**Kick-off: automatic doner kebab cutting robot**

Kebab shops can't find staff to stand by the fire and slice all evening. We will build a counter-top robot that roasts an upright stack of meat on a turning spit in front of four gas burners and slices it by itself, with a wide cut. We plan 300 a year at a middle price. Cost matters, but not ahead of cleaning and safety.

**Meat**
- Stacks up to 90 kg, 450 mm across and 500 mm high.
- Slice at least 400 mm of that height, down to a core no wider than 80 mm, on an uneven surface.
- Slices of 1 to 8 mm, set by hand.
- One pass and return within 8 s.
- Slices stay at 65 °C or more. Run-off fat is led away.

**Heat**
- At least 9 kW of natural gas, each burner set separately. The heat must follow the shrinking stack.

**Place**
- At most 800 mm wide, 1,100 mm deep and 1,300 mm high, and 170 kg without meat.
- Gas connection G1/2. Single-phase 230 V, with 400 W for drives and controls; food warming may draw more.
- Hot, greasy kitchen air.

**Safety and use**
- After any stop or power cut the knife rests within 4 s, and nothing drops.
- If slicing fails, roasting goes on and staff cut by hand.
- Spit, trays and the covers round the knife come off without tools for the nightly wash.

**Making it**
We have the usual catering-equipment workshop: turning, welding, assembly, sheet metal and milling. Suppliers offer castings, mouldings, extrusions, forgings, springs, rubber, printed parts, coatings, electronics and standard drive parts.

The designer's answer:

**What moves, the meat or the knife**

A full cylinder of 450 by 500 mm is 80 litres, about 84 kg of meat, so the 90 kg rating covers it. The knife only has to push lightly. I allow 20 N for the cut. The heavy thing is the meat, so it stays where it is and only turns.

I could slide the spit towards a fixed knife, but then 90 kg, its drive and its dripping fat all travel. A column that carries the knife weighs about 32 kg by my estimate. A jointed robot arm would also do it, but every joint would need a seal against fat, and the task has only two directions. So the column travels fore and aft (X, 230 mm) and an arm runs up and down it (Y, 620 mm). The column stands on the left, the burners behind, the operator in front.

With a 4 mm slice set and the column at the operator's end, the knife's cutting edge is 256 mm from the spit's axis, 31 mm clear of a full stack. At the other end it is 26 mm away, which leaves a core of about 52 mm.

**Holding 90 kg upright**

The weight, 883 N, goes into a 32004 tapered roller bearing under the spit. A 6905 ball bearing above it takes side load, and a sliding holder steadies the spit's tip. Starting the stack to 60 degrees a second in 0.3 s takes 0.5 x 90 x 0.225² x 1.05 / 0.3 = 8 N m. The cut adds 20 x 0.225 = 4.5 N m. A stepper through a 40 to 1 worm reducer is rated for 17 N m at the spit.

The spit's socket rests on two 10 mm drive balls, so it lifts straight off. If two set screws are taken out and the cap is turned, the balls sink and the spit runs free. The top holder hangs on an 8 mm arm from a 50 mm square post at the back, between cabinet and cooker, out of the way of knife and burners.

**The vertical stroke**

Arm and head weigh about 9 kg, or 88 N. A belt on a 40 mm pulley would load the motor with 88 x 0.02 = 1.8 N m just to hold them. A ball screw of 10 mm lead needs 88 x 0.01 / 6.28 = 0.14 N m, so a 3 N m closed-loop stepper has plenty left: about 800 N at 200 mm/s. The screw can still run back, so the motor has a power-off brake. X uses a 5 mm lead and a 2 N m motor, rated 900 N at 80 mm/s.

The arm is a welded box, mainly of 2 mm stainless sheet. If all 9 kg hung at the knife, 277 mm from the arm's dowels, the two dowels 52 mm apart would see 88 x 277 / 52 = 470 N each. On the carriage one rail's blocks fit their groove closely and take the moment. The other groove is 1 mm wide of its blocks, so the rails can't fight each other.

**A knife that follows lumpy meat**

At 8 mm thick, a flat slice off a full stack is 2 x √(225² − 217²) = 119 mm wide. A 120 mm disc would reach that only at its middle, where the spindle housing is. I take 200 mm, in hardened 420 stainless. A 170 W brushless motor drives it directly at 3,000 rpm. The spindle bearings are only 16 mm apart to keep the head short. A 20 N push at the rim loads them with 20 x 100 / 16 = 125 N, which a 6001 carries easily.

Steam and fat would blind an optical sensor, so a sprung feeler under the knife touches the meat, and a magnetic sensor reads its angle. The whole knife unit slides against the feeler on an M6 screw, 1 mm a turn. That sets the gap from 0.5 to 10 mm.

**Heat that comes closer**

Four ceramic burners of 2.66 kW stand 167 mm apart in height, each with its own safety tap. The cooker slides 150 mm forward by hand and tilts 8 degrees, to match a thin or tapered stack. Each copper pipe has compression unions at both ends: they are all metal, and can be undone to change a burner.

**Where the fat goes**

The rear tray falls 1 degree to the front and drains through a spout into a water bath, behind the meat pan. The pan catches the slices, which lie on a strainer. Fat from the front of the stack lands there too, and in a closed pan it would stay until someone emptied it. So the pan's floor has 32 drain holes of 8 mm into the bath. A standpipe keeps the water 6 mm below them, at about 2.1 litres; 18 mm taller, it would put 11 mm of water in the pan. Floating fat runs over it to a nozzle; the hose and the can below it aren't in the model yet. A 640 W element warms 2.1 litres by 60 K in 14 minutes at best, without losses. The X drive sits inside a covered beam, with a gutter over its rails.

**Making 300 a year**

No large casting or moulding tool pays at this number. Most of the pieces we make are laser-cut 304 sheet, folded or TIG welded. Short sleeves, shafts and screws are turned. The column's plates and the bearing webs are milled 6061 aluminium, out of reach of food.

Welding would pull the X rails out of line. So the wall that carries them is a separate 10 mm plate, milled and then held in the welded chassis by ten M5 edge screws and two M6. Rails, ball screws, bearings, motors, taps, burners and switches are bought. Cables run in two energy chains and through the hollow arm. The vertical chain slides on an acetal strip that hangs on its top rivet, with slots for 4 mm of growth.

**Stopping, building, cleaning**

Whenever the knife's driver is off, a relay puts the motor on a resistor. A hard-wired limit blocks the arm about 16 mm before the feeler meets the meat plate. A selector keeps the spit turning alone and disables the other drives.

Assembly starts with the chassis and rail wall, then spit drive, X drive, column, arm and head, covers, cabinet, rear tray, cooker, bath and spit. The spit drive, knife drive and gas manifold are built on the bench first. The cabinet opens by a door on the left.

**Check against the brief**

- Stack size: met. The bar is free for 572 mm above the plates. Weight: not shown until the 3 mm flange under the plates is worked out for 883 N.
- Height sliced: met. The edge works down to about 55 mm above the plate, so 445 mm of a 500 mm stack. The rest is cut by hand.
- Core: met, at most 59 mm, with the thinnest slice set. Thickness: met, 0.5 to 10 mm. Following uneven meat: to be tested.
- Pass time: open. Two strokes of 560 mm at 200 mm/s take 5.6 s, plus about 1.5 s for approach and indexing. That is 7.1 of the 8 s, with the speed ramps still to be added.
- Gas: 10.6 kW, met by rating; the flow through the taps is to be tested. The heat follows the stack only in part: its face draws back 199 mm, and the cooker slides 150. The slide must grow unless a thin core still browns in a test.
- Size: met. 712 mm wide, or 770 with the heater's cord coiled beside it; about 990 deep; about 1,145 high.
- Mass: rated at 150 kg, but the pieces' weights have yet to be summed. Connections: met, G1/2 and 230 V.
- 400 W: to be tested, and missed in peaks. The 48 V supply can give 600 W, and the knife may draw 12 A x 48 V = 576 W. Its driver must be limited, or the buyer allow peaks.
- Knife stop: I expect 2.4 s; to be tested. Nothing drops: the brake must hold 0.14 N m, and its torque is still to be specified.
- Roasting without slicing: met by the selector. If the shared 48 V supply fails, the spit is freed and turned by hand. Slices at 65 °C: to be tested; the thermostat reaches 90 °C, but the water doesn't touch the pan. If they cool, the pan needs its own heater. Fat led away: met as far as the bath's nozzle, behind the spit by the rear tray and in front of it through the pan's floor.
- Cleaning: met for the spit, the bath, its pan and the knife's covers. The rear tray comes out only after the bath, and has to be tipped from under the cooker: to be tested. The small drip tray under the burners: met. Welded on, it couldn't go to the wash, so it lies loose on two bearers and lifts off by hand. Two hooks 8 mm deep keep it on the plate behind it. On the hooks alone it would tip, as its weight lies about 20 mm ahead of that plate. The knife itself needs a pin key.
- Hot, greasy air: not shown. The fans have filter mats, but the cabinet's temperature must be calculated.
- Price: not costed.

Another weak spot is the top gas knob. With a bare control panel I estimate 96 °C there, where I would like no more than 85. So a shield of 1 mm stainless is welded inside the panel, between it and the top burner, with 6 mm of air behind the panel. The tap's spindle still passes through it and carries heat, so before release the knob must measure 85 °C or less at full flame.

design.py (build123d, millimetres) builds the pieces and their assembly, and ends with product, the parts list, where each made piece names the folder of its shop programs. Its other words: bodies: what moves as one, the first standing still; joins: how the copies of a body hold; joints: a tree, each at 0 in the pose drawn; stops: copies that meet at the end of a range; couples: gears, screws, belts and cables; followers: pushed along until they touch; springs: their two ends; cables: drawn only; order: each copy with the way it comes from, and how far; show: about six seconds of the product at work; carries: the load of its use; yearly: how many are made in a year; spec: the ratings, loads, sizes and flows of such a product; drives: what moves each axis; tools: tool points with their payload; unit: two parts of one bought reducer or screw; tolerances: datums, sizes and fits that matter, by piece. Part 1 of 6:

FILE: design.py
"""Doner roasting and slicing robot with four gas burners and a wide-cut head.

The spit stands on x = 0, y = 0. Sheet and plate pieces are drawn where they sit in the machine,
those of the cutting head about the knife's centre, and turned and bought pieces along their own z.
"""

import math
from contextlib import contextmanager

from build123d import *


# ---------------------------------------------------------------- sizes

TRAY_T, SHELL_T, CASE_T, ARM_T = 1.0, 1.2, 1.5, 2.0  # sheet gauges
PITCH = {3: 0.5, 4: 0.7, 5: 0.8, 6: 1.0, 8: 1.25, 10: 1.5}  # ISO metric coarse
CLEAR = {3: 3.4, 4: 4.5, 5: 5.5, 6: 6.6, 8: 9.0, 10: 11.0}  # ISO 273 medium
RELIEF = {5: 1.3, 6: 1.6}  # behind a thread
CLINCH = {3: 4.2, 4: 5.4, 5: 6.4}  # holes for self-clinching nuts


def grid(us, vs):
    return [(u, v) for u in us for v in vs]


def around(centre, across, along=None):
    """The four corners of a rectangle of holes."""
    along = along or across
    return grid((centre[0] - across / 2, centre[0] + across / 2), (centre[1] - along / 2, centre[1] + along / 2))


def row(first, step, count):
    return [first + step * k for k in range(count)]


def polar(radius, angle, centre=(0, 0)):
    return (centre[0] + radius * math.cos(math.radians(angle)), centre[1] + radius * math.sin(math.radians(angle)))


# Chassis
FOOT_H, BASE_TOP = 7, 13
FEET = [(-372, -280), (-400, 368), (-225, -275), (126, 0)]
REAR_FOOT = (40, 359)
BEAM_FRONT, BEAM_BACK = -301, 393
BEAM_LEFT, BEAM_RIGHT, BEAM_TOP, BEAM_SHELF = -281, -197, 235, 165
RAIL_WALL_T, BEAM_WALL_T, BULKHEAD_T = 10, 4, 5
SEAT_DEPTH, RAIL_SEAT_W, WEB_SEAT_W = 1, 21, 14  # milled seats of the guides and drives
RAIL_WALL_X = (BEAM_LEFT - SEAT_DEPTH, BEAM_LEFT - SEAT_DEPTH + RAIL_WALL_T)
RAIL_WALL_MID, WEB_SEAT = sum(RAIL_WALL_X) / 2, RAIL_WALL_X[1] - SEAT_DEPTH
RAIL_WALL_FRONT, CLEAT_T, CLEAT_SCREWS = BEAM_FRONT + 0.5, 10, grid((-270,), (92, 148))  # the rail wall is bolted into the welded chassis
WALL_FOOT_SCREWS, WALL_END_SCREWS = grid((RAIL_WALL_MID,), row(-270, 105, 7)), grid((RAIL_WALL_MID,), row(40, 85, 3))
GUTTER_X, GUTTER_Y, GUTTER_Z, GUTTER_LIP = (-296.6, RAIL_WALL_X[0]), (BEAM_FRONT - 8, 230), (212.5, 229), 6  # over the X rails
GUTTER_SCREWS = grid(row(-280, 160, 4), (223,))
BEAM_STEP = -247
FRONT_PLATE_SCREWS = [(-264, 44), (-228, 44), (-250, 135), (-214, 135)]
LID_SCREWS = grid((-270, -130, 60, 215), (154,))
BOX_HALF, BOX_RIGHT, BOX_TOP, DECK_T = 100, 150, 90, 6  # the spit drive's box
BOX_MID = (BEAM_RIGHT + BOX_RIGHT) / 2
DECK_SCREWS = grid(row(BOX_MID - 145, 145, 3), (18 - BOX_HALF, BOX_HALF - 18))
BOND_AT = (82, 49)  # the equipotential screw
BAR, BAR_X, BAR_TOP, BAR_FRONT, BAR_BACK = 30, 202, 86, -101, 376
POST, POST_AT, POST_TOP, TOP_ARM_T = 50, (-233, 368), 973, 8
TOP_ARM_Z = POST_TOP + TOP_ARM_T
TOP_ARM_BOLTS = around(POST_AT, 28)
HEATER_BOX_Y, HEATER_BOX_Z, HEATER_BOX_RIGHT = (-347, -BOX_HALF), (28, 64), 186
FRONT_FOOT, BOX_BEARER_T = (140, -268), 12  # under the heater box
BOX_ANGLE_X, BOX_ANGLE_FRONT = (-175, -163), -328

# Ball screw drives, with BK/FK12 shaft ends
MOTOR_SQUARE, MOTOR_PILOT = 47.14, 38.1  # NEMA 23
FIXED_SEAT, FIXED_SQUARE, FLOAT_SEAT, FLOAT_SQUARE = 36, 31.1, 34, 29.7  # FK12 and FF12
NUT_D, NUT_SQUARE, NUT_HOUSING_L = 28, 26.9, 40  # DIN 69051 nut of size 16
WEB_T, SHELF_T, MOTOR_PLATE_T, MOTOR_BACK = 12, 30, 10, 77
SHELF_ROWS = (6, SHELF_T - 6)
X_SCREW, X_SHOULDER, X_THREAD, X_LEAD, X_RANGE = (-238, 110), 160, 310, 5, (-12, 218)
Y_SCREW, Y_SHOULDER, Y_THREAD, Y_LEAD, Y_RANGE = (-369, -228), 248, 716, 10, (-620, 0)
X_WEBS = (X_SHOULDER - X_THREAD - 8 - WEB_T, X_SHOULDER + 10, X_SHOULDER + MOTOR_BACK - MOTOR_PLATE_T)
WEB_SCREW_GAP, MOTOR_WEB_GAP, X_NUT_Y, DOG_SCREW_GAP, DOG_DOWELS = 44, 24, -97, 20, (-13, 13)
WEB_THREAD = 13  # the tap's lead ends beyond the screws
WEB_DOWELS, MOTOR_WEB_DOWELS, WEB_DOWEL_HOLE, WEB_DOWEL_DEPTH = (-10, 10), (0,), 3.98, 12
FLOAT_RING_L, FLOAT_GROOVE = 8, (9.6, 1.1)  # DIN 471 groove for a shaft of 10
X_RAIL_Z, X_RAIL_FRONT, X_RAIL_L, X_BLOCK_Y = (50, 190), -300, 520, (-252, -55)
RAIL_PITCH = 60
X_RAIL_HOLES = row(20, RAIL_PITCH, 9)
Y_RAIL_X, Y_RAIL_FOOT, Y_RAIL_L, Y_BLOCK_Z = (-395, -343), 245, 725, (888, 948)
Y_RAIL_HOLES = row(32.5, RAIL_PITCH, 12)
X_RAIL_W, Y_BLOCK_W = 20, 34
# motors: flange, length, and the side and place of each socket
MOTORS = {
    "X motor": (57, 96, [(-1, -61), (-1, -83)]),
    "Y motor": (60, 138, [(-1, -41), (-1, -81), (1, -96)]),
    "Spit motor": (57, 76, [(-1, -60)]),
    "Knife motor": (57, 74, [(-1, -64), (-1, -44)]),
}
SOCKET_H, PLUG_L = 5, 18

# Column
SIDE_X, SIDE_T, SPINE_T, TOP_PLATE_T, PILLAR_L = BEAM_LEFT - 28, 10, 10, 8, 10
COL_LEFT, COL_RIGHT, COL_FRONT, COL_BACK, COL_FOOT, COL_TOP = -420, SIDE_X + PILLAR_L + SHELL_T, -305, -153, 16, 980
SIDE_IN, SPINE_FRONT, FRAME_TOP = SIDE_X - SIDE_T, COL_BACK - SPINE_T, COL_TOP - TOP_PLATE_T
FRAME_FOOT, SIDE_LEG_BACK, SIDE_TAIL_TOP, SIDE_TAIL_BACK = 20, -200, 225, -25
SLOT_FOOT = 248
SPINE_SCREW_Z = (32, 90, 135, 215)
SHELF_SCREW_X = (-391, -347)
BLOCK_SEAT, CARRIAGE_T, CARRIAGE_LEFT = SPINE_FRONT - 24, 12, -415
CARRIAGE_BACK = BLOCK_SEAT + SEAT_DEPTH
CARRIAGE_FRONT, CARRIAGE_Z = CARRIAGE_BACK - CARRIAGE_T, (Y_BLOCK_Z[0] - 20, Y_BLOCK_Z[1] + 20)
BLOCK_GROOVES = list(zip(Y_RAIL_X, (Y_BLOCK_W + 1, Y_BLOCK_W + 0.15)))  # the right one locates its blocks, and takes the arm's moment
Y_NUT_Z, NUT_SEAT, NUT_GROOVE_W = 918, CARRIAGE_FRONT + SEAT_DEPTH, NUT_HOUSING_L + 0.2
Y_NUT_SCREWS = around((Y_SCREW[0], Y_NUT_Z), 40, 24)
COVER_SIDE_SCREWS = grid((-232,), (265, 598))
COVER_FRONT_SCREWS = [(-388, 27), (SIDE_X - SIDE_T / 2, 27)]
COVER_LEFT_SCREWS = grid((COL_BACK - SPINE_T / 2,), row(55, 150, 7))
REAR_COVER_SCREWS = grid((-369,), (300, 610, 920))
REAR_COVER = [(COL_LEFT, COL_BACK + SHELL_T), (-243, COL_BACK + SHELL_T), (-237, -190), (-256, -205)]
CAP_SCREWS = [(-406, -292), (-330, -294), (-411, -198), (-377, -175), (-300, -161), (-250, -184)]
CAP_BOLTS = grid((SIDE_X - SIDE_T / 2,), (-274, -226))
TOP_PLATE_SCREWS = grid((-400, -340), (COL_BACK - SPINE_T / 2,))
BUFFER_AT, BUFFER_Z, BUFFER_BRACKET_T = (-277, -209), 268, 20
GUARD_ROD_AT, BUFFER_SCREWS = (-303, -213), grid((BUFFER_AT[1],), (237, 259))
TAIL_LEFT, TAIL_TOP, TAIL_BACK = -401, 194, 130
TAIL_SCREWS = grid((-125, 82), (35, 178))
TAIL_FIXINGS = grid((-140, -92), (150,))
TAIL_SHIELD_SCREWS = grid((SIDE_X - SIDE_T / 2,), row(-135, 48, 3))
COL_MID = (COL_LEFT + COL_RIGHT) / 2
POD_X, POD_Z, POD_FRONT = (-426, -296), (604, 801), -362
POD_MID = (sum(POD_X) / 2, 692)
POD_PROFILE = [(COL_FRONT, POD_Z[1]), (-326, POD_Z[1]), (POD_FRONT, 771), (POD_FRONT, 617), (-332, POD_Z[0]), (COL_FRONT, POD_Z[0])]
POD_SCREWS = grid((-407, -312), (-316,))
KEYPAD_AT, STOP_AT = (COL_MID, 805), (-392, 136)
KEYS = [(-17, 62), (17, 62), (-14, 39), (14, 39), (-12, 16), (12, 16)]
SWITCH_L, SWITCH_GAP, SWITCH_Z, SWITCH_BRACKET_Y = 30, 1.2, (334, 930), -262  # the lower switch trips 16 before the feeler meets the meat plate
SWITCH_SCREWS = grid((SWITCH_BRACKET_Y - 14,), (-7, 7))
BASE_CLIP = (-370, 300)  # the screw of the cable clip
SCREEN_DEPTH, SCREEN_SCREWS = 42, around((0, 0), 60, 90)
LINER_X, LINER_T = -300, 2
LINER_FIXING, LINER_SLOTS = [(LINER_X, 920)], grid((LINER_X,), (320, 620))
LINER_GROWTH, LINER_PLAY, LINER_SHOULDER_D = 4, 0.4, 5  # the wear strip's room to grow in the burners' heat

# Energy chains: links' height and width, bend radius, the lines of the fixed and the moving run, and the middles of their ends
CHAIN_END_L, CHAIN_EAR, CHAIN_EAR_T, CHAIN_HOLES = 24, 10, 3, (-6, 6)
X_LINK, X_CHAIN_R, X_CHAIN_X, X_CHAIN_ENDS, X_CHAIN_BEND = (15, 37), 63, -345, (178, -42), 198
X_CHAIN_Z = row(22, 2 * X_CHAIN_R, 2)
Y_LINK, Y_CHAIN_R, Y_CHAIN_Y, Y_CHAIN_ENDS = (10, 23), 32, (CARRIAGE_BACK + COL_BACK) / 2, (284, 915)
Y_CHAIN_X = row(-249.5, -2 * Y_CHAIN_R, 2)
X_CHAIN_BASE_SCREWS = grid((X_CHAIN_X - (X_LINK[1] + CHAIN_EAR) / 2,), [X_CHAIN_ENDS[0] + y for y in CHAIN_HOLES])
X_CHAIN_SIDE_SCREWS = grid([X_CHAIN_ENDS[1] + y for y in CHAIN_HOLES], (X_CHAIN_Z[1] - (X_LINK[0] + CHAIN_EAR) / 2,))
Y_CHAIN_SCREWS = [grid((x + side * (Y_LINK[0] + CHAIN_EAR) / 2,), [z + step for step in CHAIN_HOLES]) for x, z, side in zip(Y_CHAIN_X, Y_CHAIN_ENDS, (-1, 1))]

# Arm and feeler
ARM_Z, ARM_SKIRT = (910, 959), 898
ARM_FRONT, ARM_BACK, FORK, FORK_T, END_T = -335, -280, 125, 4, 3
ROOT_T, ROOT_X, ROOT_DOWELS = 8, (-297, -258), grid((-277.5,), (904, 956))
ROOT_FRONT = CARRIAGE_FRONT - ROOT_T
DOWEL_FIT, DOWEL_SLOT = 6.02, [(ROOT_DOWELS[1][0], ROOT_DOWELS[1][1] + z) for z in (-1, 1)]  # the upper dowel only keeps the arm from turning
ROOT_SCREWS = grid((-284, -271), (919, 949))
ROOT_HOLE, FORK_GROMMET, FRONT_GROMMET = (-277.5, 934), (-318, 928), (0, 938)  # cable ways
ARM_FRONT_LINE = [(-294, ROOT_FRONT), (-294, -277), (-166, ARM_FRONT), (FORK, ARM_FRONT)]
ARM_BACK_LINE = [(-261, ROOT_FRONT), (-261, -217), (-FORK - FORK_T, -230)]
HATCH_SCREWS = [(-224, -246), (-224, -290), (-150, -318)]
ARM_FAN_AT = (-193, -283)
STRIP_HALF, STRIP_Y, STRIP_Z, STRIP_RIVETS = 97, (-355, -330), 901, grid((-69, -34, 34, 69), (906.5,))
FEELER_AXIS, FEELER_HALF, EAR_T, FEELER_RANGE = (-248, 923), 116, 3, (-40, 0)
CRANK_R, CRANK_ANGLE, STOP_PIN_R, STOP_PIN_ANGLE, DRIVE_PIN_R = 20, 110, 20, 160, 6.5
CRANK_X, SPRING_X, PIVOT_HEAD_D = -154, -157.5, 22
CRANK_PIN = polar(CRANK_R, CRANK_ANGLE, FEELER_AXIS)
SPRING_ANCHOR = (CRANK_PIN[0] - 50, CRANK_PIN[1])
STOP_PIN = polar(STOP_PIN_R, STOP_PIN_ANGLE, FEELER_AXIS)
SENSOR_X = -167
SENSOR_SCREWS = grid((SENSOR_X,), (FEELER_AXIS[0] - 6, FEELER_AXIS[0] + 6))
PLUNGER_PULL, PLUNGER_SPRING_L = 8, 19

# Cutting head: about the knife's centre, y along its axis
KNIFE_D, KNIFE_T, KNIFE_BEVEL, KNIFE_AT, HEAD_TILT = 200, 2, 12, (0, -263, 1021), 11
HEAD = Pos(*KNIFE_AT) * Rot(HEAD_TILT, 0, 0)
SLICE_RANGE = (-3.5, 6)  # a gap of 0.5 to 10
PEDESTAL_HALF, PEDESTAL_BACK, PEDESTAL_END_T, PEDESTAL_FOOT, PEDESTAL_TOP = 50, -150, 6, -81, -18
HOUSING_IN, HOUSING_BACK, BACK_PLATE_Y = PEDESTAL_HALF + 0.3, -184, -10
HOUSING_OUT = HOUSING_IN + ARM_T
HOOD_HALF, HOOD_FOOT, HOOD_TOP = HOUSING_OUT + TRAY_T, -5, 79
GUIDES, GUIDE_BUSH_D, GUIDE_BUSH_L = [(-140, -31), (-40, -24)], 8, 2.7
HOOD_SCREWS, HOOD_SLANT, SIGHT_AT = [(-147, 26), (-49, 20)], 18, (-91, 23)
BACK_PLATE_HALF, COVER_SCREW, COVER_PIN = 103, (-19, 97), (-21, -20)
COVER_SLANT = 20  # the cover comes off up and toward the meat
COVER_Y, COVER_KNEE, COVER_LIP = 4.5, -14, (5, 28)  # its face, and the lip that leans in to the knife: a cone of 8 degrees clears both
THICKNESS_Z, KEEPER_T, KEEPER_SCREWS, KEEPER_THUMB = -30, 5, grid((-17, 17), (-31,)), (0, -5)
WAVE_GAP = 0.7  # a spring washer presses in it
HOUSING_SQUARE, HOUSING_L, HOUSING_PILOT = 34.6, 62, 38
KNIFE_SCREW_HEAD, KNIFE_SCREW_STUD = 2.5, 9.2
SPINDLE_THREAD = (-0.2, -KNIFE_SCREW_STUD - 2 * PITCH[6])  # the tap's lead ends beyond the knife screw
KNIFE_BORE, KNIFE_PINS = 16, [(-14.5, 0), polar(13, 20)]  # uneven, so that the knife goes on with one side only

# Spit
SPIT_RATIO, WORM_OFFSET, GEARBOX_H, GEARBOX_SQUARE, GEARBOX_PILOT = 40, 30, 63, 46, 55  # size 30 worm reducer
WORM_Z, DECK_TOP = BOX_TOP - GEARBOX_H / 2, BOX_TOP + DECK_T
CUP_SEAT, CUP_W, CAGE_ROOM, TOP_BEARING_Z = 6, 12, 39, 41  # ISO 355: the cup of a 32004 is narrower than its cone, and the cage stands out of it
SPIT_TURN, SPIT_BAR, SPIT_TOP, SPIT_FILLET = 21, (12, 30), 880, 3
PLATE_D, UNDER_PLATE_D, FLANGE_D, PLATE_T, FLANGE_Z, FLANGE_T = 430, 310, 185, 2, 301, 3
HUB_D, HUB_Z, HUB_TOP, BALL_R, SOCKET_D, SOCKET_Z = 52, 156, 183, 14, 60, 181
HUB_PIN_Z, CAP_SCREW_Z, CAP_SCREW_TIP = 166, 178, 18
CAP_ROOF, CAP_LIP, CENTRE_POST, POCKET_DEPTH = 190.5, 0.5, 1.8, 4.7
BALL_SEATS = [([(0, -BALL_R), (0, BALL_R)], 10.2, 9.3), ([(0, 0)], 8.2, 7.7)]  # places, bore and lip
SOCKET_ROOF, GROOVE_D, GROOVE_HALF, GROOVE_Z = 191, 12, BALL_R + 2, 187
HOLDER_D, HOLDER_Z, WING_SCREW_Z, HOLDER_BOSS_L = 19, 905, 1010, 6.5

# Cabinet
CAB_LEFT, CAB_RIGHT, CAB_FRONT, CAB_BACK, CAB_TOP, DOOR_DEPTH = -424, -264, 113, BEAM_BACK, 972, 21
CAB_FLOOR = BEAM_TOP + CASE_T
DOOR_OUT = CAB_LEFT - 1 - DOOR_DEPTH
CAB_SCREW_Y = (135, 230, 325)
CAB_FOOT_SCREWS = grid((-370, -320), (379,))
ROOF_SCREWS = grid((-400, -290), (960,))
CAB_FRONT_SCREWS = [(-363, 497), (-335, 343), (-335, 312)]
PANEL_STANDOFF = 14
PANEL_X = CAB_RIGHT - CASE_T - PANEL_STANDOFF
PANEL_SCREWS = grid((183, 304), (324, 945))
DRIVER_Y, DRIVER_Z = row(160, 55, 4), 470
BOARD_AT, BOARD_SIZE, STANDOFF_H = (240, 625), (160, 100), 10
BOARD_HOLES = grid(row(-75, 75, 3), (-45, 45))
# units on the panel: centre, width, height, depth
PANEL_UNITS = {
    "Drive supply": ((199, 812), 124, 225, 41),
    "Logic supply": ((318, 870), 97, 99, 30),
    "Contactor": ((295, 745), 45, 58, 57),
    "Breaker": ((348, 745), 36, 82, 68),
    "Terminal strip": ((245, 365), 120, 24, 28),
    "Safety relay": ((335, 625), 17.5, 100, 112),
    "Brake relay": ((357, 470), 27, 75, 65),
    "Brake resistor": ((340, 360), 50, 60, 20),
}
COLUMN_UNIT = ((-282, 440), 24, 120, 24)  # the terminals inside the column
BOARD_PLUGS = {"24 V": (-60, 40), "contactor": (-38, 40), "fan": (-18, 40), "selector": (18, 40), "X switch": (38, 40), "column": (66, 0),
               "X": (44, -40), "Y": (20, -40), "spit": (-20, -40), "knife": (-44, -40),
               "safety": (42, -28.5), "Y brake": (14, -28.5), "brake relay": (-63, -40), "48 V": (-63, -26)}
HINGE_AT, HINGE_Z = (CAB_LEFT - 0.5, CAB_BACK + 5), (62, 875)
LOCKS, SELECTOR_AT, GRILLE_AT, GRILLE = grid((160,), (276, 862)), (160, 352), (278, 300), (130, 185)
VENT_AT, GRILLE_HOLES, VENT_D = (-336, 850), (116, 150), 86  # warm air leaves by a second grille in the back
ROOF_DEPTH, SEAL, SEAL_SQUEEZE = 22, 6, 1.8
CAB_FAN_AT = (GRILLE_AT[0], GRILLE_AT[1] + 10)
INLET_AT, EARTH_AT, DOOR_EARTH = (-345, 290), (-385, 270), (-435, 960)
INLET_SCREWS = grid((INLET_AT[0] - 20, INLET_AT[0] + 20), (INLET_AT[1],))

# Cooker
COOKER_LEFT, COOKER_RIGHT, COOKER_BACK, COOKER_FOOT, COOKER_TOP = -185, 222, 470, 192, 930
WALL_Y, PANEL_FRONT, PANEL_BACK = 330, (148, 310), (COOKER_RIGHT, 395)
PANEL_ANGLE = math.degrees(math.atan2(PANEL_BACK[1] - PANEL_FRONT[1], PANEL_BACK[0] - PANEL_FRONT[0]))
LEFT_CORNERS = [(COOKER_LEFT, 335), (-156, 306)]
BURNER_PITCH, BURNER_FACE = 167, (178, 123)
BURNER_Z = row(326, BURNER_PITCH, 4)
BURNER_SCREWS = [(-75, 77), (0, 77), (75, 77), (0, -72)]
TAP_ALONG, TAP_RISE, TAP_DEPTH, MANIFOLD_DEPTH, MANIFOLD_D = 61, 27, 32, 62, 20
TAP_AT = polar(TAP_ALONG, PANEL_ANGLE, PANEL_FRONT)
TAP_CORE = polar(TAP_DEPTH, PANEL_ANGLE + 90, TAP_AT)
MANIFOLD_AT = polar(MANIFOLD_DEPTH, PANEL_ANGLE + 90, TAP_AT)
TAP_PUSH, KNOB_GAP = 4, 6  # a tap is pushed in to light its burner
GAS_INLET_Z, PIPE_DROP, PIPE_D, PIPE_R = 780, 55, 8, 16
# Compression unions for the 8 mm pipes, to ISO 8434-1 series LL: M12 x 1 with a 24 degree seat
UNION_D, UNION_PITCH, UNION_L, UNION_BORE = 12, 1, 9, 5
UNION_SEAT_D, UNION_TAPER, UNION_SOCKET_D, UNION_DEPTH = 9.5, 2 * math.tan(math.radians(12)), 8.2, 5.5
UNION_AF, UNION_NUT_Z, UNION_NUT_THREAD = 14, (-6, 6), (-6, 1.5)  # from the seat's mouth, as tightened
OLIVE_D, OLIVE_Z, OLIVE_BACK, OLIVE_BITE = 10, (-2.5, 4.5), 3.8, 0.06
TAP_OUTLET, BURNER_INLET_X, BURNER_MOUTH_Y, INJECTOR_Y, PIPE_TURN_Y = 20, 106, 375, 391, 316
GUARD_HALF, GUARD_Y, GUARD_WIRE, GUARD_HOOK_X = 104, 312, 5, 101
GUARD_RODS, GUARD_LEGS = row(-54, 19, 8), (-62, 88)
GUARD_HEAD, GUARD_LIFT, GUARD_PLAY = (10, 2), 5, 1  # each guard hangs in two keyholes, with room to expand
COVER_REST_Y = 302
THERMOCOUPLE_AT = (110, 12)
WING_PIVOT, WING_Z = (112, 307), (267, 926)
PIVOT_AT, TIE_AT, LINK_T = (445, 355), (455, 207), 4
LEFT_LINK_T, TIE_ROD_D = 10, 18  # they keep the cooker square against the shoe's drag
LINK_X = (COOKER_LEFT + 4, 208)
SHOE_AT, SHOE_TOP, TILT_SCREW_AT, TILT_NUT_Y, TILT_PAD_Y = (199, 333), 119, (193, 248), 390, 415
HOOK_T, HOOK_W, HOOK_PLAY = 6, 10, 0.5  # the shoe's hook
PAD_D, PAD_T, PAD_PROUD = 16, 3, 1  # the shoe's friction pad
TILT_SCREWS = grid((31, 84), (212, 283))
COOKER_RANGE, TILT_RANGE = (-150, 0), (0, 8)
COOKER_RAIL_Z, COOKER_RAIL_FRONT, COOKER_RAIL_L, COOKER_BLOCK_Y = 120, 106, 273, (285, 350)
COOKER_RAIL_HOLES = row(16.5, 40, 7)
BACK_SCREWS = grid((-150, 186), (COOKER_FOOT + 210, COOKER_TOP - 30))
TOP_RIVETS = [(-135, 388), (-60, 388), (15, 388), (127, 367), (148, 372), (169, 389), (195, 408), (207, 440), (207, 460)]

# Trays
BATH_X, BATH_Y, BATH_Z = (-184, 186), (-406, -102), (HEATER_BOX_Z[1], 170)
BATH_FLOOR = BATH_Z[0] + TRAY_T
PAN_X, PAN_Y, PAN_Z, PAN_BRIM = (-157, 177), (-388, -126), (90, 163), -106
DRAIN_AT, WATER_TOP, STANDPIPE_D, DRAIN_SPIGOT, DRAIN_TAPER = (-169, -364), PAN_Z[0] - 6, 20, 23, 0.1  # the bath's overflow, below the meat pan, and its drain
RIM_X, RIM_FRONT, RIM_TOP = (-230, 250), -482, 200
RIM_LEFT_IN, RIM_RIGHT_IN, RIM_FRONT_IN, RIM_LEFT_BACK, RIM_RIGHT_BACK = -163, 180, -398, -328, -63
TRAY_Z, TRAY_X, TRAY_Y, TRAY_SLOPES, TRAY_END_H = 157, (-144, 165), (-101, 348), (47, 37), 15
TRAY_FALL, SPOUT_W, SPOUT_H, SPOUT_L = 1, 120, 9, 13  # the tray falls toward the bath, and drains into it behind the meat pan
SPOUT_WINDOW = (-SPOUT_W / 2 - 4, SPOUT_W / 2 + 4), (143, 161)
COLLAR_BORE, COLLAR_H = HUB_D + 4, 15
LUG_X, LUG_Y, LUG_Z, TONGUE_TOP = -2, (-390, -130), (146, 155), 174.5
BATH_HOOK_X, BATH_HOOK_Z, BARB = (BOX_MID - 120, BOX_MID + 120), (66.5, 73.5), 3
DRAWER_FRONT, HANDLE_AT, THERMOSTAT_AT, KNOB_GUARD_Y, KNOB_GUARD_T = 190, (-160, 44), (-268, 46), -346, 2.5
ELEMENT_FEET, ELEMENT_LEGS, TERMINALS_X = (-60, 50), 75, 106
LEAF_T, LEAF_X, LEAF_Y, LEAF_RAMP, BULB_D, BULB_L, BULB_GRIP = 0.8, (10, 80), (-140, -122), 30, 6, 55, 0.5
HANDLE_HOLES = 94

# ---------------------------------------------------------------- features

UP, DOWN, LEFT, RIGHT, FRONT, BACK = (0, 0, 1), (0, 0, -1), (-1, 0, 0), (1, 0, 0), (0, -1, 0), (0, 1, 0)


def across(axis, at):
    """The plane across an axis; its sketches use the other two coordinates in their usual order."""
    return {"x": Plane.YZ.offset(at), "y": Plane.XZ.offset(-at), "z": Plane.XY.offset(at)}[axis]


def on(axis, at, spots):
    return [tuple(across(axis, at).from_local_coords(spot)) for spot in spots]


def outline(points):
    """A face from its corners; a third number rounds that corner."""
    path, count = [], len(points)
    for k, point in enumerate(points):
        here, before, after = (Vector(*p[:2]) for p in (point, points[k - 1], points[(k + 1) % count]))
        if len(point) < 3 or not point[2]:
            path.append([here])
            continue
        a, b = (before - here).normalized(), (after - here).normalized()
        half = math.radians(a.get_angle(b)) / 2
        back, rise = point[2] / math.tan(half), point[2] / math.sin(half) - point[2]
        path.append([here + a * back, here + (a + b).normalized() * rise, here + b * back])
    edges = []
    for here, after in zip(path, path[1:] + path[:1]):
        if len(here) == 3:
            edges.append(Edge.make_three_point_arc(*here))
        if (after[0] - here[-1]).length > 1e-6:
            edges.append(Edge.make_line(here[-1], after[0]))
    return Face(Wire(edges))


def oblong(us, vs, radius=0):
    return [(us[0], vs[0], radius), (us[1], vs[0], radius), (us[1], vs[1], radius), (us[0], vs[1], radius)]


def centred(centre, width, height, radius=0):
    return oblong((centre[0] - width / 2, centre[0] + width / 2), (centre[1] - height / 2, centre[1] + height / 2), radius)


def groove(start, end, width):
    """The round-ended cut of a mill between two points, along one of the sketch's axes."""
    return oblong(*((a - width / 2, b + width / 2) for a, b in zip(start, end)), width / 2)


def ring(centre, d):
    return Face(Wire.make_circle(d / 2, Plane((*centre, 0))))


def arc_slot(centre, radius, start, end, width):
    """A slot with round ends along an arc, from the smaller angle to the larger."""
    mid, outer, inner = (start + end) / 2, radius + width / 2, radius - width / 2
    tips = [polar(width / 2, angle + turn, polar(radius, angle, centre)) for angle, turn in ((start, -90), (end, 90))]
    return Face(Wire([
        Edge.make_three_point_arc(*(polar(outer, a, centre) for a in (start, mid, end))),
        Edge.make_three_point_arc(polar(outer, end, centre), tips[1], polar(inner, end, centre)),
        Edge.make_three_point_arc(*(polar(inner, a, centre) for a in (end, mid, start))),
        Edge.make_three_point_arc(polar(inner, start, centre), tips[0], polar(outer, start, centre)),
    ]))


def plate(axis, span, *shapes, mode=Mode.ADD):
    """Extrudes outlines along an axis, between two coordinates."""
    way = {"x": RIGHT, "y": BACK, "z": UP}[axis]
    faces = [across(axis, span[0]).location * (s if isinstance(s, Face) else outline(s)) for s in shapes]
    extrude(faces, amount=span[1] - span[0], dir=way, mode=mode)


def window(axis, span, *shapes):
    plate(axis, span, *shapes, mode=Mode.SUBTRACT)


def boss(axis, span, d, spots=((0, 0),)):
    plate(axis, span, *(ring(spot, d) for spot in spots))


def holes(axis, span, d, spots=((0, 0),)):
    window(axis, span, *(ring(spot, d) for spot in spots))


def tapped(axis, span, d, spots=((0, 0),)):
    """Blind threads from the first coordinate to the second, drilled three pitches deeper."""
    holes(axis, span, d, spots)
    holes(axis, (span[1], span[1] + math.copysign(3 * PITCH[d], span[1] - span[0])), round(d - PITCH[d] + 0.01, 1), spots)


def seat(span, d, spot=(0, 0)):
    """A bore along z with a lead-in at each end."""
    low, high = span
    wall = [(0, low), (d / 2 + 0.4, low), (d / 2, low + 0.4), (d / 2, high - 0.4), (d / 2 + 0.4, high), (0, high)]
    revolve(Pos(*spot) * Plane.XZ.location * outline(wall), Axis((*spot, 0), UP), mode=Mode.SUBTRACT)


def block(xs, ys, zs, mode=Mode.ADD):
    plate("z", zs, oblong(xs, ys), mode=mode)


def turned(*points, edge=0.4):
    """Revolves a profile of (diameter, z) about z, and breaks its square outside corners."""
    corners = [Vector(d / 2, z) for d, z in points]
    hand = math.copysign(1, sum(a.X * b.Y - b.X * a.Y for a, b in zip(corners, corners[1:] + corners[:1])))
    profile = []
    for k, here in enumerate(corners):
        a, b = corners[k - 1] - here, corners[(k + 1) % len(corners)] - here
        if edge and here.X > 0 and abs(a.dot(b)) < 1e-6 and b.cross(a).Z * hand > 0 and min(a.length, b.length) > 2.2 * edge:
            profile += [here + a.normalized() * edge, here + b.normalized() * edge]
        else:
            profile.append(here)
    revolve(Plane.XZ.location * outline([(p.X, p.Y) for p in profile]), Axis.Z)


def stud(d, length):
    """The profile of a threaded end below z = 0, with its relief."""
    core, relief = d - 1.5 * PITCH[d], RELIEF[d]
    return [(core, 0), (core, -relief), (d, -relief), (d, -length), (0, -length)]


def beside(points, by):
    """The line that runs to the left of a line of points."""
    ways = [(Vector(*b[:2]) - Vector(*a[:2])).normalized() for a, b in zip(points, points[1:])]
    sides = [Vector(-w.Y, w.X) for w in ways]
    moves = [(a + b) * (by / (1 + a.dot(b))) for a, b in zip(sides[:1] + sides, sides + sides[-1:])]
    return [(p[0] + m.X, p[1] + m.Y) for p, m in zip(points, moves)]


def fold(axis, span, points, t):
    """Sheet folded along a line of points, lying to its left; every bend has an inside radius of one thickness."""
    near, far = [(*p, 0) for p in points], [(*p, 0) for p in beside(points, t)]
    for k in range(1, len(points) - 1):
        a, b, c = (Vector(*p) for p in points[k - 1:k + 2])
        left = (b - a).cross(c - b).Z > 0
        near[k], far[k] = (*near[k][:2], 2 * t if left else t), (*far[k][:2], t if left else 2 * t)
    plate(axis, span, near + far[::-1])


def pan(plane, corners, t, flanges):
    """Sheet on a plane with flanges on its edges. The corners run anticlockwise, and edge k starts at corner k.
    A flange is a list of legs (angle, length), or (angle, length, shorter at the start, shorter at the end)."""
    count, spots = len(corners), [Vector(*c[:2]) for c in corners]
    ways = [(b - a).normalized() for a, b in zip(spots, spots[1:] + spots[:1])]

    def setback(angle):
        return (2 * t if angle > 0 else t) * math.tan(math.radians(abs(angle)) / 2)

    backs = [setback(flanges[k][0][0]) if k in flanges else 0 for k in range(count)]
    base = [p + (ways[k] * backs[k - 1] - ways[k - 1] * backs[k]) / ways[k - 1].cross(ways[k]).Z for k, p in enumerate(spots)]
    solids = [Solid.extrude(outline([(p.X, p.Y, *c[2:]) for p, c in zip(base, corners)]), (0, 0, t))]
    for k, legs in flanges.items():
        along, others = ways[k], [flanges.get((k + side) % count) for side in (-1, 1)]
        gaps = [0.3 if other else 0 for other in others]
        laps = [t + 0.15 if other and other[0][0] == legs[0][0] == 90 else 0 for other in others]
        a, b = base[k] + along * gaps[0], base[(k + 1) % count] - along * gaps[1]
        out, up = Vector(along.Y, -along.X), Vector(0, 0, 1)
        for n, (angle, length, *taper) in enumerate(legs):
            hinge = Axis(a + up * (2 * t if angle > 0 else -t), along * -math.copysign(1, angle))
            solids.append(Solid.revolve(Face(Wire.make_polygon([a, b, b + up * t, a + up * t])), abs(angle), hinge))
            spin = Axis((0, 0, 0), hinge.direction)
            a, b = (hinge.position + (p - hinge.position).rotate(spin, abs(angle)) for p in (a, b))
            out, up = out.rotate(spin, abs(angle)), up.rotate(spin, abs(angle))
            flat = length - setback(angle) - (setback(legs[n + 1][0]) if n + 1 < len(legs) else 0)
            if n == 0:
                a, b = a - along * laps[0], b + along * laps[1]
            lead, trail = taper or (0, 0)
            far = a + out * flat + along * lead, b + out * flat - along * trail
            solids.append(Solid.extrude(Face(Wire.make_polygon([a, b, far[1], far[0]])), up * t))
            a, b = far
    add([plane.location * solid for solid in solids])


def bent(points, radius, d, bore=0):
    """Wire or tube along a line of points in space, with one bend radius."""
    spots, edges = [Vector(*p) for p in points], []
    start = spots[0]
    for before, here, after in zip(spots, spots[1:], spots[2:]):
        a, b = (before - here).normalized(), (after - here).normalized()
        half = math.radians(a.get_angle(b)) / 2
        first, last = here + a * radius / math.tan(half), here + b * radius / math.tan(half)
        if (first - start).length > 1e-6:
            edges.append(Edge.make_line(start, first))
        edges.append(Edge.make_three_point_arc(first, here + (a + b).normalized() * (radius / math.sin(half) - radius), last))
        start = last
    mouth = Plane(spots[0], z_dir=spots[1] - spots[0])
    section = Face(Wire.make_circle(d / 2, mouth), [Wire.make_circle(bore / 2, mouth)] if bore else [])
    sweep(section, Wire([*edges, Edge.make_line(start, spots[-1])]))


def in_head(y, z):
    """A point of the machine's side view in the coordinates of the cutting head."""
    spot = (HEAD.inverse() * Pos(0, y, z)).position
    return (spot.Y, spot.Z)


def on_panel(along, z=0):
    """The plane of the cooker's slanted control panel; z points out of it, y up."""
    return Plane((*polar(along, PANEL_ANGLE, PANEL_FRONT), z), x_dir=(*polar(1, PANEL_ANGLE), 0), z_dir=(*polar(1, PANEL_ANGLE - 90), 0))


def through_panel(depth, *shapes):
    faces = [on_panel(0).offset(1).location * (s if isinstance(s, Face) else outline(s)) for s in shapes]
    extrude(faces, amount=depth + 1, dir=-on_panel(0).z_dir, mode=Mode.SUBTRACT)


# ---------------------------------------------------------------- chassis

def make_base_plate():
    with BuildPart() as part:
        plate("z", (FOOT_H, BASE_TOP), [
            (CAB_LEFT, -296, 6), (BEAM_RIGHT, -296), (BEAM_RIGHT, -BOX_HALF), (BOX_RIGHT, -BOX_HALF),
            (BOX_RIGHT, BOX_HALF), (BEAM_RIGHT, BOX_HALF), (BEAM_RIGHT, BEAM_BACK), (CAB_LEFT, BEAM_BACK, 6)])
        window("z", (0, BASE_TOP), *(centred((x, 0), 6, 80, 3) for x in row(-160, 14, 7)))  # air for the spit motor
        holes("z", (0, BASE_TOP), 6, FEET)
        holes("z", (0, BASE_TOP), 4, [BASE_CLIP, *X_CHAIN_BASE_SCREWS])
        holes("z", (0, BASE_TOP), 5, CAB_FOOT_SCREWS)
        holes("z", (0, BASE_TOP), CLEAR[5], WALL_FOOT_SCREWS)
    return part.part


WEB_Y = [y + t / 2 for y, t in zip(X_WEBS, (WEB_T, WEB_T, MOTOR_PLATE_T))]


def web_screws():
    return [(y, X_SCREW[1] + side * gap / 2) for y, gap in zip(WEB_Y, (WEB_SCREW_GAP, WEB_SCREW_GAP, MOTOR_WEB_GAP)) for side in (-1, 1)]


WEB_DOWEL_SPOTS = [(y, X_SCREW[1] + z) for y, dowels in zip(WEB_Y, (WEB_DOWELS, WEB_DOWELS, MOTOR_WEB_DOWELS)) for z in dowels]
X_RAIL_SCREWS = grid([X_RAIL_FRONT + y for y in X_RAIL_HOLES], X_RAIL_Z)
DOG_SLOT = (X_NUT_Y - NUT_HOUSING_L / 2 + X_RANGE[0] - 5, X_NUT_Y + NUT_HOUSING_L / 2 + X_RANGE[1] + 5)
X_HOME_AT = (X_NUT_Y + 1, X_SCREW[1])  # it sees the nut housing while knife and feeler are outside the meat plate
# the middle lines of the milled seats; each rail stands on its seat's lower shoulder
RAIL_SEATS = [grid((BEAM_FRONT - 10, X_RAIL_FRONT + X_RAIL_L + 2), (z + (RAIL_SEAT_W - X_RAIL_W) / 2,)) for z in X_RAIL_Z]
WEB_SEATS = [grid((y,), (X_SCREW[1] - 33, X_SCREW[1] + 33)) for y in WEB_Y]


def rail_wall_blank():
    plate("x", RAIL_WALL_X, oblong((RAIL_WALL_FRONT, BEAM_BACK), (BASE_TOP, BEAM_TOP)))
    window("x", RAIL_WALL_X, oblong(DOG_SLOT, (X_SCREW[1] - 22, X_SCREW[1] + 22), 4))
    window("x", RAIL_WALL_X, centred((310, 95), 44, 84, 10))  # cable way


def make_rail_wall():
    """It carries the whole X axis, and is never welded. Edge screws in clearance holes leave it as straight as it was milled."""
    with BuildPart() as part:
        rail_wall_blank()
        window("x", (RAIL_WALL_X[0], BEAM_LEFT), *(groove(*ends, RAIL_SEAT_W) for ends in RAIL_SEATS))
        window("x", (WEB_SEAT, RAIL_WALL_X[1]), *(groove(*ends, WEB_SEAT_W) for ends in WEB_SEATS))
        holes("x", RAIL_WALL_X, 5, X_RAIL_SCREWS)
        holes("x", RAIL_WALL_X, CLEAR[6], web_screws() + CLEAT_SCREWS)
        holes("x", RAIL_WALL_X, WEB_DOWEL_HOLE, WEB_DOWEL_SPOTS)
        holes("x", RAIL_WALL_X, 4, GUTTER_SCREWS)
        tapped("z", (BASE_TOP, BASE_TOP + 12), 5, WALL_FOOT_SCREWS)
        tapped("y", (BEAM_BACK, BEAM_BACK - 14), 5, WALL_END_SCREWS)
        tapped("z", (BEAM_TOP, BEAM_TOP - 11), 5, grid((RAIL_WALL_MID,), CAB_SCREW_Y))
    return part.part


def make_wall_cleat():
    """Holds the rail wall's front end upright"""
    span = (RAIL_WALL_X[1], RAIL_WALL_X[1] + CLEAT_T)
    with BuildPart() as part:
        plate("x", span, [(-294, BASE_TOP), (-256, BASE_TOP), (-256, 162, 5), (BEAM_FRONT, 162), (BEAM_FRONT, 60), (-294, 60, 3)])
        holes("x", span, 6, CLEAT_SCREWS)
    return part.part


def make_rail_gutter():
    """It roofs the X rails, and leads what drips off the oil shield and the tail shield out at the front"""
    floor, top = GUTTER_Z
    with BuildPart() as part:
        fold("y", GUTTER_Y, [(GUTTER_X[0], floor + GUTTER_LIP), (GUTTER_X[0], floor), (GUTTER_X[1], floor), (GUTTER_X[1], top)], SHELL_T)
        holes("x", (GUTTER_X[1] - SHELL_T, GUTTER_X[1]), CLEAR[4], GUTTER_SCREWS)
    return part.part


COOKER_RAIL_SCREWS = grid([COOKER_RAIL_FRONT + y for y in COOKER_RAIL_HOLES], (COOKER_RAIL_Z,))
BEAM_GROMMETS = [(-40, WORM_Z), (-30, 118)]


def make_beam_wall():
    span = (BEAM_RIGHT - BEAM_WALL_T, BEAM_RIGHT)
    with BuildPart() as part:
        plate("x", span, oblong((BEAM_FRONT, BEAM_BACK), (BASE_TOP, BEAM_SHELF)))
        holes("x", span, 4, LID_SCREWS)
        holes("x", span, 3, COOKER_RAIL_SCREWS)
        holes("x", span, 8, [X_HOME_AT])
        holes("x", span, 24, BEAM_GROMMETS)
    return part.part

def make_front_bulkhead():
    span = (BEAM_FRONT - BULKHEAD_T, BEAM_FRONT)
    with BuildPart() as part:
        plate("y", span, [(BEAM_LEFT, BASE_TOP), (BEAM_RIGHT, BASE_TOP), (BEAM_RIGHT, BEAM_SHELF), (BEAM_STEP - 2, BEAM_SHELF, 3),
                          (BEAM_STEP - 2, BEAM_TOP, 3), (BEAM_LEFT, BEAM_TOP)])
        holes("y", span, 5, FRONT_PLATE_SCREWS)
    return part.part


def make_rear_bulkhead():
    span = (BEAM_BACK, BEAM_BACK + BEAM_WALL_T)
    with BuildPart() as part:
        plate("y", span, oblong((RAIL_WALL_X[0] - 1, BEAM_RIGHT), (BASE_TOP, BEAM_TOP), 2))
        holes("y", span, CLEAR[5], WALL_END_SCREWS)
    return part.part


def make_beam_front():
    span = (BEAM_FRONT - BULKHEAD_T - ARM_T, BEAM_FRONT - BULKHEAD_T)
    with BuildPart() as part:
        plate("y", span, [(BEAM_LEFT, 12, 1), (BEAM_RIGHT, 12, 1), (BEAM_RIGHT, BEAM_SHELF + 3, 2), (BEAM_STEP, BEAM_SHELF + 3, 1),
                          (BEAM_STEP, 210, 1), (-232, 217, 1), (-232, BEAM_TOP, 2), (BEAM_LEFT, BEAM_TOP, 1)])
        holes("y", span, CLEAR[5], FRONT_PLATE_SCREWS)
    return part.part


def make_beam_lid():
    with BuildPart() as part:
        fold("y", (BEAM_FRONT, POST_AT[1] - POST / 2 - 2), [
            (BEAM_LEFT, BEAM_TOP), (BEAM_STEP, BEAM_TOP), (BEAM_STEP, BEAM_SHELF + 2), (BEAM_RIGHT, BEAM_SHELF + 2), (BEAM_RIGHT, 146)], CASE_T)
        holes("x", (BEAM_RIGHT, BEAM_RIGHT + 2), CLEAR[4], LID_SCREWS)
        window("z", (BEAM_TOP, CAB_FLOOR), *(groove((RAIL_WALL_X[0], y), (RAIL_WALL_MID, y), CLEAR[5]) for y in CAB_SCREW_Y))
    return part.part


def under_tray(y):
    return TRAY_Z - (TRAY_Y[1] - y) * math.tan(math.radians(TRAY_FALL))


def make_oil_shield():
    """It lies on the beam, and the back of its lip on the rear tray's left slope."""
    foot = polar(TRAY_T, 90 - TRAY_SLOPES[0], (TRAY_X[0], under_tray(CAB_FRONT - 2)))
    with BuildPart() as part:
        fold("y", (BEAM_FRONT - 8, CAB_FRONT - 2), [(BEAM_LEFT - 3, 227), (BEAM_LEFT - 3, CAB_FLOOR), (-230, CAB_FLOOR), (-230, 195),
                                                    *(polar(up, 180 - TRAY_SLOPES[0], foot) for up in (48, 38))], SHELL_T)
    return part.part


def make_cross_beam():
    """A channel across the machine under the spit, about the middle of its back."""
    with BuildPart() as part:
        half = (BOX_RIGHT - BEAM_RIGHT) / 2
        fold("x", (-half, half), [(-30, BASE_TOP), (0, BASE_TOP), (0, BOX_TOP), (-30, BOX_TOP)], 3)
        holes("z", (BOX_TOP - 3, BOX_TOP), CLEAR[6], [(x - BOX_MID, y - BOX_HALF) for x, y in DECK_SCREWS if y > 0])
        slot = (BATH_HOOK_Z[0] - 0.5, BATH_HOOK_Z[1] + BARB + 1.5)
        window("y", (-3, 0), *(oblong((x - BOX_MID - 2, x - BOX_MID + 2), slot) for x in BATH_HOOK_X))  # for the bath's hooks
    return part.part


def make_box_end():
    with BuildPart() as part:
        plate("x", (BOX_RIGHT, BOX_RIGHT + 3), oblong((-BOX_HALF, BOX_HALF), (FOOT_H, BOX_TOP), 2))
        holes("x", (BOX_RIGHT, BOX_RIGHT + 3), CLEAR[6], [BOND_AT])
    return part.part


def bar(length):
    with BuildPart() as part:
        plate("x", (0, length), centred((0, -BAR / 2), BAR, BAR, 2))
        window("x", (0, length), centred((0, -BAR / 2), BAR - 4, BAR - 4))
    return part.part


def make_side_bar():
    return bar(BAR_BACK - BAR_FRONT - ARM_T)


def make_rear_bar():
    return bar(BAR_X - BAR / 2 - BEAM_RIGHT)


def make_bar_stay():
    return bar(BAR_X - BAR / 2 - BOX_RIGHT - 3)


def make_bar_stop():
    """Closes the side bar's front; its tongue keeps the cooker's shoe on the bar."""
    with BuildPart() as part:
        plate("y", (-ARM_T, 0), [(-15, -BAR, 2), (15, -BAR, 2), (15, 0, 1), (8, 8, 2), (3, 8, 2), (-3, 0), (-15, 0, 2)])
    return part.part


def make_bar_cap():
    with BuildPart() as part:
        plate("y", (0, ARM_T), centred((0, -BAR / 2), BAR, BAR, 2))
    return part.part


def make_rear_leg():
    with BuildPart() as part:
        turned((0, 0), (20, 0), (20, BAR_TOP - BAR - FOOT_H), (0, BAR_TOP - BAR - FOOT_H))
        tapped("z", (0, 12), 6)
    return part.part


def make_post():
    with BuildPart() as part:
        plate("z", (0, POST_TOP - BASE_TOP), centred((0, 0), POST, POST, 2))
        window("z", (0, POST_TOP - BASE_TOP), centred((0, 0), POST - 4, POST - 4))
    return part.part


def make_post_cap():
    with BuildPart() as part:
        plate("z", (POST_TOP, TOP_ARM_Z), centred(POST_AT, POST, POST, 2))
        holes("z", (POST_TOP, TOP_ARM_Z), 6, TOP_ARM_BOLTS)
    return part.part


def make_heater_box():
    (front, back), (foot, top) = HEATER_BOX_Y, HEATER_BOX_Z
    with BuildPart() as part:
        fold("x", (BEAM_RIGHT, HEATER_BOX_RIGHT), [(front + 16, top), (front, top), (front, foot), (back, foot), (back, top), (back - 16, top)], ARM_T)
        window("y", (back - ARM_T, back), oblong((CORD_AT[0] - 11, 200), (CORD_AT[1] - 10, CORD_AT[1] + 10), 4))
    return part.part


def make_box_bearer():
    """It carries the heater box's right end, and with it the bath, on the front foot"""
    (x, y), (front, back), top = FRONT_FOOT, HEATER_BOX_Y, HEATER_BOX_Z[0]
    with BuildPart() as part:
        plate("x", (x - BOX_BEARER_T / 2, x + BOX_BEARER_T / 2), [(back, FOOT_H), (back, top), (front + 8, top), (front + 8, top - 4, 2), (y - 20, FOOT_H, 10)])
        tapped("z", (FOOT_H, FOOT_H + 10), 6, [FRONT_FOOT])
    return part.part


def make_box_angle():
    """Under the heater box's left end."""
    with BuildPart() as part:
        fold("y", (BOX_ANGLE_FRONT, HEATER_BOX_Y[1]), [(BOX_ANGLE_X[0], HEATER_BOX_Z[0]), *((x, BASE_TOP) for x in BOX_ANGLE_X)], ARM_T)
    return part.part


BEARER_Y, REAR_BEARER_REACH = (-70, BAR_BACK - BAR + 1), 40


def make_front_bearer():
    top = under_tray(BEARER_Y[0] + 2 * ARM_T)
    with BuildPart() as part:
        fold("x", (-100, 100), [(24, top), (0, top), (0, DECK_TOP), (24, DECK_TOP)], ARM_T)
    return part.part


def make_rear_bearer():
    top = under_tray(BEARER_Y[1] - REAR_BEARER_REACH)
    with BuildPart() as part:
        fold("x", (-100, 100), [(26, BAR_TOP + ARM_T), (0, BAR_TOP + ARM_T), (0, top), (-REAR_BEARER_REACH, top)], ARM_T)
    return part.part


def make_slide_stop():
    with BuildPart() as part:
        plate("y", (0, 5), oblong((0, 12), (-16, 16), 1))
    return part.part


# ---------------------------------------------------------------- X and Y drives

def screw_plate(t, reach, bore, square, gap=WEB_SCREW_GAP, dowels=()):
    """A plate across a ball screw, about its axis. Its foot lies at -x, and is screwed to the wall that carries it."""
    with BuildPart() as part:
        plate("z", (0, t), oblong((-reach, 32), (-32, 32)))
        seat((0, t), bore)
        holes("z", (0, t), 4, around((0, 0), square))
        tapped("x", (-reach, WEB_THREAD - reach), 6, grid((-gap / 2, gap / 2), (t / 2,)))
        if dowels:
            holes("x", (-reach, WEB_DOWEL_DEPTH - reach), WEB_DOWEL_HOLE, grid(dowels, (t / 2,)))
    return part.part


X_REACH, Y_REACH = X_SCREW[0] - WEB_SEAT, SPINE_FRONT - Y_SCREW[1]


def make_floating_web():
    return screw_plate(WEB_T, X_REACH, FLOAT_SEAT, FLOAT_SQUARE, dowels=WEB_DOWELS)


def make_fixed_web():
    return screw_plate(WEB_T, X_REACH, FIXED_SEAT, FIXED_SQUARE, dowels=WEB_DOWELS)


def make_motor_web():
    return screw_plate(MOTOR_PLATE_T, X_REACH, MOTOR_PILOT, MOTOR_SQUARE, MOTOR_WEB_GAP, MOTOR_WEB_DOWELS)


def make_fixed_shelf():
    """It takes the Y screw's thrust far out from the spine, on a deep foot with two rows of screws."""
    with BuildPart() as part:
        plate("z", (0, SHELF_T), oblong((-Y_REACH, 32), (-32, 32)))
        seat((0, SHELF_T), FIXED_SEAT)
        tapped("z", (SHELF_T, SHELF_T - 12), 4, around((0, 0), FIXED_SQUARE))
        tapped("x", (-Y_REACH, 17 - Y_REACH), 6, grid((-WEB_SCREW_GAP / 2, WEB_SCREW_GAP / 2), SHELF_ROWS))
    return part.part


def make_motor_shelf():
    return screw_plate(MOTOR_PLATE_T, Y_REACH, MOTOR_PILOT, MOTOR_SQUARE)


X_NUT_REACH, Y_NUT_REACH = 32, NUT_SEAT - Y_SCREW[1]
DOG_SCREWS = around((X_NUT_Y, X_SCREW[1]), DOG_SCREW_GAP)


def make_x_nut_housing():
    with BuildPart() as part:
        block((-X_NUT_REACH, 22), (-26, 26), (0, NUT_HOUSING_L))
        seat((0, NUT_HOUSING_L), NUT_D)
        tapped("z", (NUT_HOUSING_L, NUT_HOUSING_L - 9), 5, around((0, 0), NUT_SQUARE))
        tapped("x", (-X_NUT_REACH, -X_NUT_REACH + 13), 6, around((0, NUT_HOUSING_L / 2), DOG_SCREW_GAP))
        holes("x", (-X_NUT_REACH, -X_NUT_REACH + 7), 5.02, [(0, NUT_HOUSING_L / 2 + z) for z in DOG_DOWELS])
    return part.part


def make_y_nut_housing():
    with BuildPart() as part:
        block((-Y_NUT_REACH, 20), (-26, 26), (0, NUT_HOUSING_L))
        seat((0, NUT_HOUSING_L), NUT_D)
        tapped("z", (NUT_HOUSING_L, NUT_HOUSING_L - 9), 5, around((0, 0), NUT_SQUARE))
        holes("x", (-Y_NUT_REACH, 20), CLEAR[5], around((0, NUT_HOUSING_L / 2), 40, 24))
    return part.part


DOG_L = X_SCREW[0] - X_NUT_REACH - SIDE_X


def make_drive_dog():
    with BuildPart() as part:
        plate("z", (0, DOG_L), centred((0, 0), NUT_HOUSING_L, 36))
        holes("z", (0, DOG_L), CLEAR[6], around((0, 0), DOG_SCREW_GAP))
        holes("z", (DOG_L - 7, DOG_L), 4.98, grid(DOG_DOWELS, (0,)))
    return part.part


def make_x_buffer():
    with BuildPart() as part:
        plate("z", (0, 5), centred((0, 0), RAIL_WALL_T, 30))
    return part.part


def make_top_buffer():
    with BuildPart() as part:
        plate("z", (0, 4), centred((0, 0), 40, 10))
    return part.part


# ---------------------------------------------------------------- column

X_BLOCK_SCREWS = [spot for centre in grid(X_BLOCK_Y, X_RAIL_Z) for spot in around(centre, 32)]
Y_BLOCK_SCREWS = grid([x + side for x in Y_RAIL_X for side in (-13, 13)], Y_BLOCK_Z)
Y_RAIL_SCREWS = grid(Y_RAIL_X, [Y_RAIL_FOOT + z for z in Y_RAIL_HOLES])
SHELF_SCREWS = grid(SHELF_SCREW_X, [Y_SHOULDER - 10 - z for z in SHELF_ROWS])
MOTOR_SHELF_SCREWS = grid(SHELF_SCREW_X, (Y_SHOULDER - MOTOR_BACK + MOTOR_PLATE_T / 2,))
SPINE_SCREWS = grid((COL_BACK - SPINE_T / 2,), SPINE_SCREW_Z)
COVER_BRACKET_SCREWS = grid((-290,), (42, 54))
SWITCH_FIXINGS = [(y, z + step) for z in SWITCH_Z for y, step in SWITCH_SCREWS]
INNER_FRONT, INNER_LEFT = COL_FRONT + SHELL_T, COL_LEFT + SHELL_T


def unit_screws(sizes):
    (y, z), _, height, _ = sizes
    return [(y, z - height / 2 - 5), (y, z + height / 2 + 5)]


def make_side_plate():
    span = (SIDE_IN, SIDE_X)
    with BuildPart() as part:
        plate("x", span, [(INNER_FRONT, FRAME_FOOT), (SIDE_TAIL_BACK, FRAME_FOOT, 5), (SIDE_TAIL_BACK, SIDE_TAIL_TOP, 5),
                          (SIDE_LEG_BACK, SIDE_TAIL_TOP, 6), (SIDE_LEG_BACK, FRAME_TOP), (INNER_FRONT, FRAME_TOP)])
        holes("x", span, CLEAR[5], X_BLOCK_SCREWS)
        holes("x", span, CLEAR[6], DOG_SCREWS + BUFFER_SCREWS)
        holes("x", span, CLEAR[5], SPINE_SCREWS)
        holes("x", span, 4, COVER_SIDE_SCREWS + TAIL_FIXINGS + COVER_BRACKET_SCREWS + SWITCH_FIXINGS + unit_screws(COLUMN_UNIT) + X_CHAIN_SIDE_SCREWS)
        tapped("z", (FRAME_TOP, FRAME_TOP - 13), 6, CAP_BOLTS)
        tapped("z", (SIDE_TAIL_TOP, SIDE_TAIL_TOP - 8), 4, TAIL_SHIELD_SCREWS)
        tapped("y", (INNER_FRONT, INNER_FRONT + 10), 4, COVER_FRONT_SCREWS[1:])
    return part.part


def make_spine():
    span = (SPINE_FRONT, COL_BACK)
    with BuildPart() as part:
        plate("y", span, oblong((INNER_LEFT, SIDE_IN), (FRAME_FOOT, FRAME_TOP)))
        window("y", span, centred((-365, 105), 54, 90, 12))  # cables and air
        holes("y", span, 4, Y_RAIL_SCREWS + REAR_COVER_SCREWS)
        holes("y", span, CLEAR[6], SHELF_SCREWS + MOTOR_SHELF_SCREWS)
        tapped("x", (SIDE_IN, SIDE_IN - 13), 5, SPINE_SCREWS)
        tapped("x", (INNER_LEFT, INNER_LEFT + 9), 4, COVER_LEFT_SCREWS)
        tapped("z", (FRAME_TOP, FRAME_TOP - 11), 4, TOP_PLATE_SCREWS)
    return part.part


def make_cover_bracket():
    with BuildPart() as part:
        fold("z", (FRAME_FOOT, 62), [(-400, INNER_FRONT), (SIDE_IN, INNER_FRONT), (SIDE_IN, -280)], ARM_T)
        holes("x", (SIDE_IN - ARM_T, SIDE_IN), CLEAR[4], COVER_BRACKET_SCREWS)
        holes("y", (INNER_FRONT, INNER_FRONT + ARM_T), CLINCH[4], COVER_FRONT_SCREWS[:1])
    return part.part


def make_switch_bracket():
    """Holds a limit switch in front of the Y nut's housing; z = 0 is the switch's height."""
    with BuildPart() as part:
        fold("z", (-13, 13), [(SIDE_IN, SWITCH_BRACKET_Y - 22), (SIDE_IN, SWITCH_BRACKET_Y), (Y_SCREW[0] - 12, SWITCH_BRACKET_Y)], ARM_T)
        holes("x", (SIDE_IN - ARM_T, SIDE_IN), CLEAR[4], SWITCH_SCREWS)
        holes("y", (SWITCH_BRACKET_Y - ARM_T, SWITCH_BRACKET_Y), 8.3, [(Y_SCREW[0], 0)])
    return part.part


CARRIAGE_Y = (CARRIAGE_FRONT, CARRIAGE_BACK)
NUT_GROOVE = grid((CARRIAGE_LEFT - 10, Y_SCREW[0] + 26), (Y_NUT_Z,))
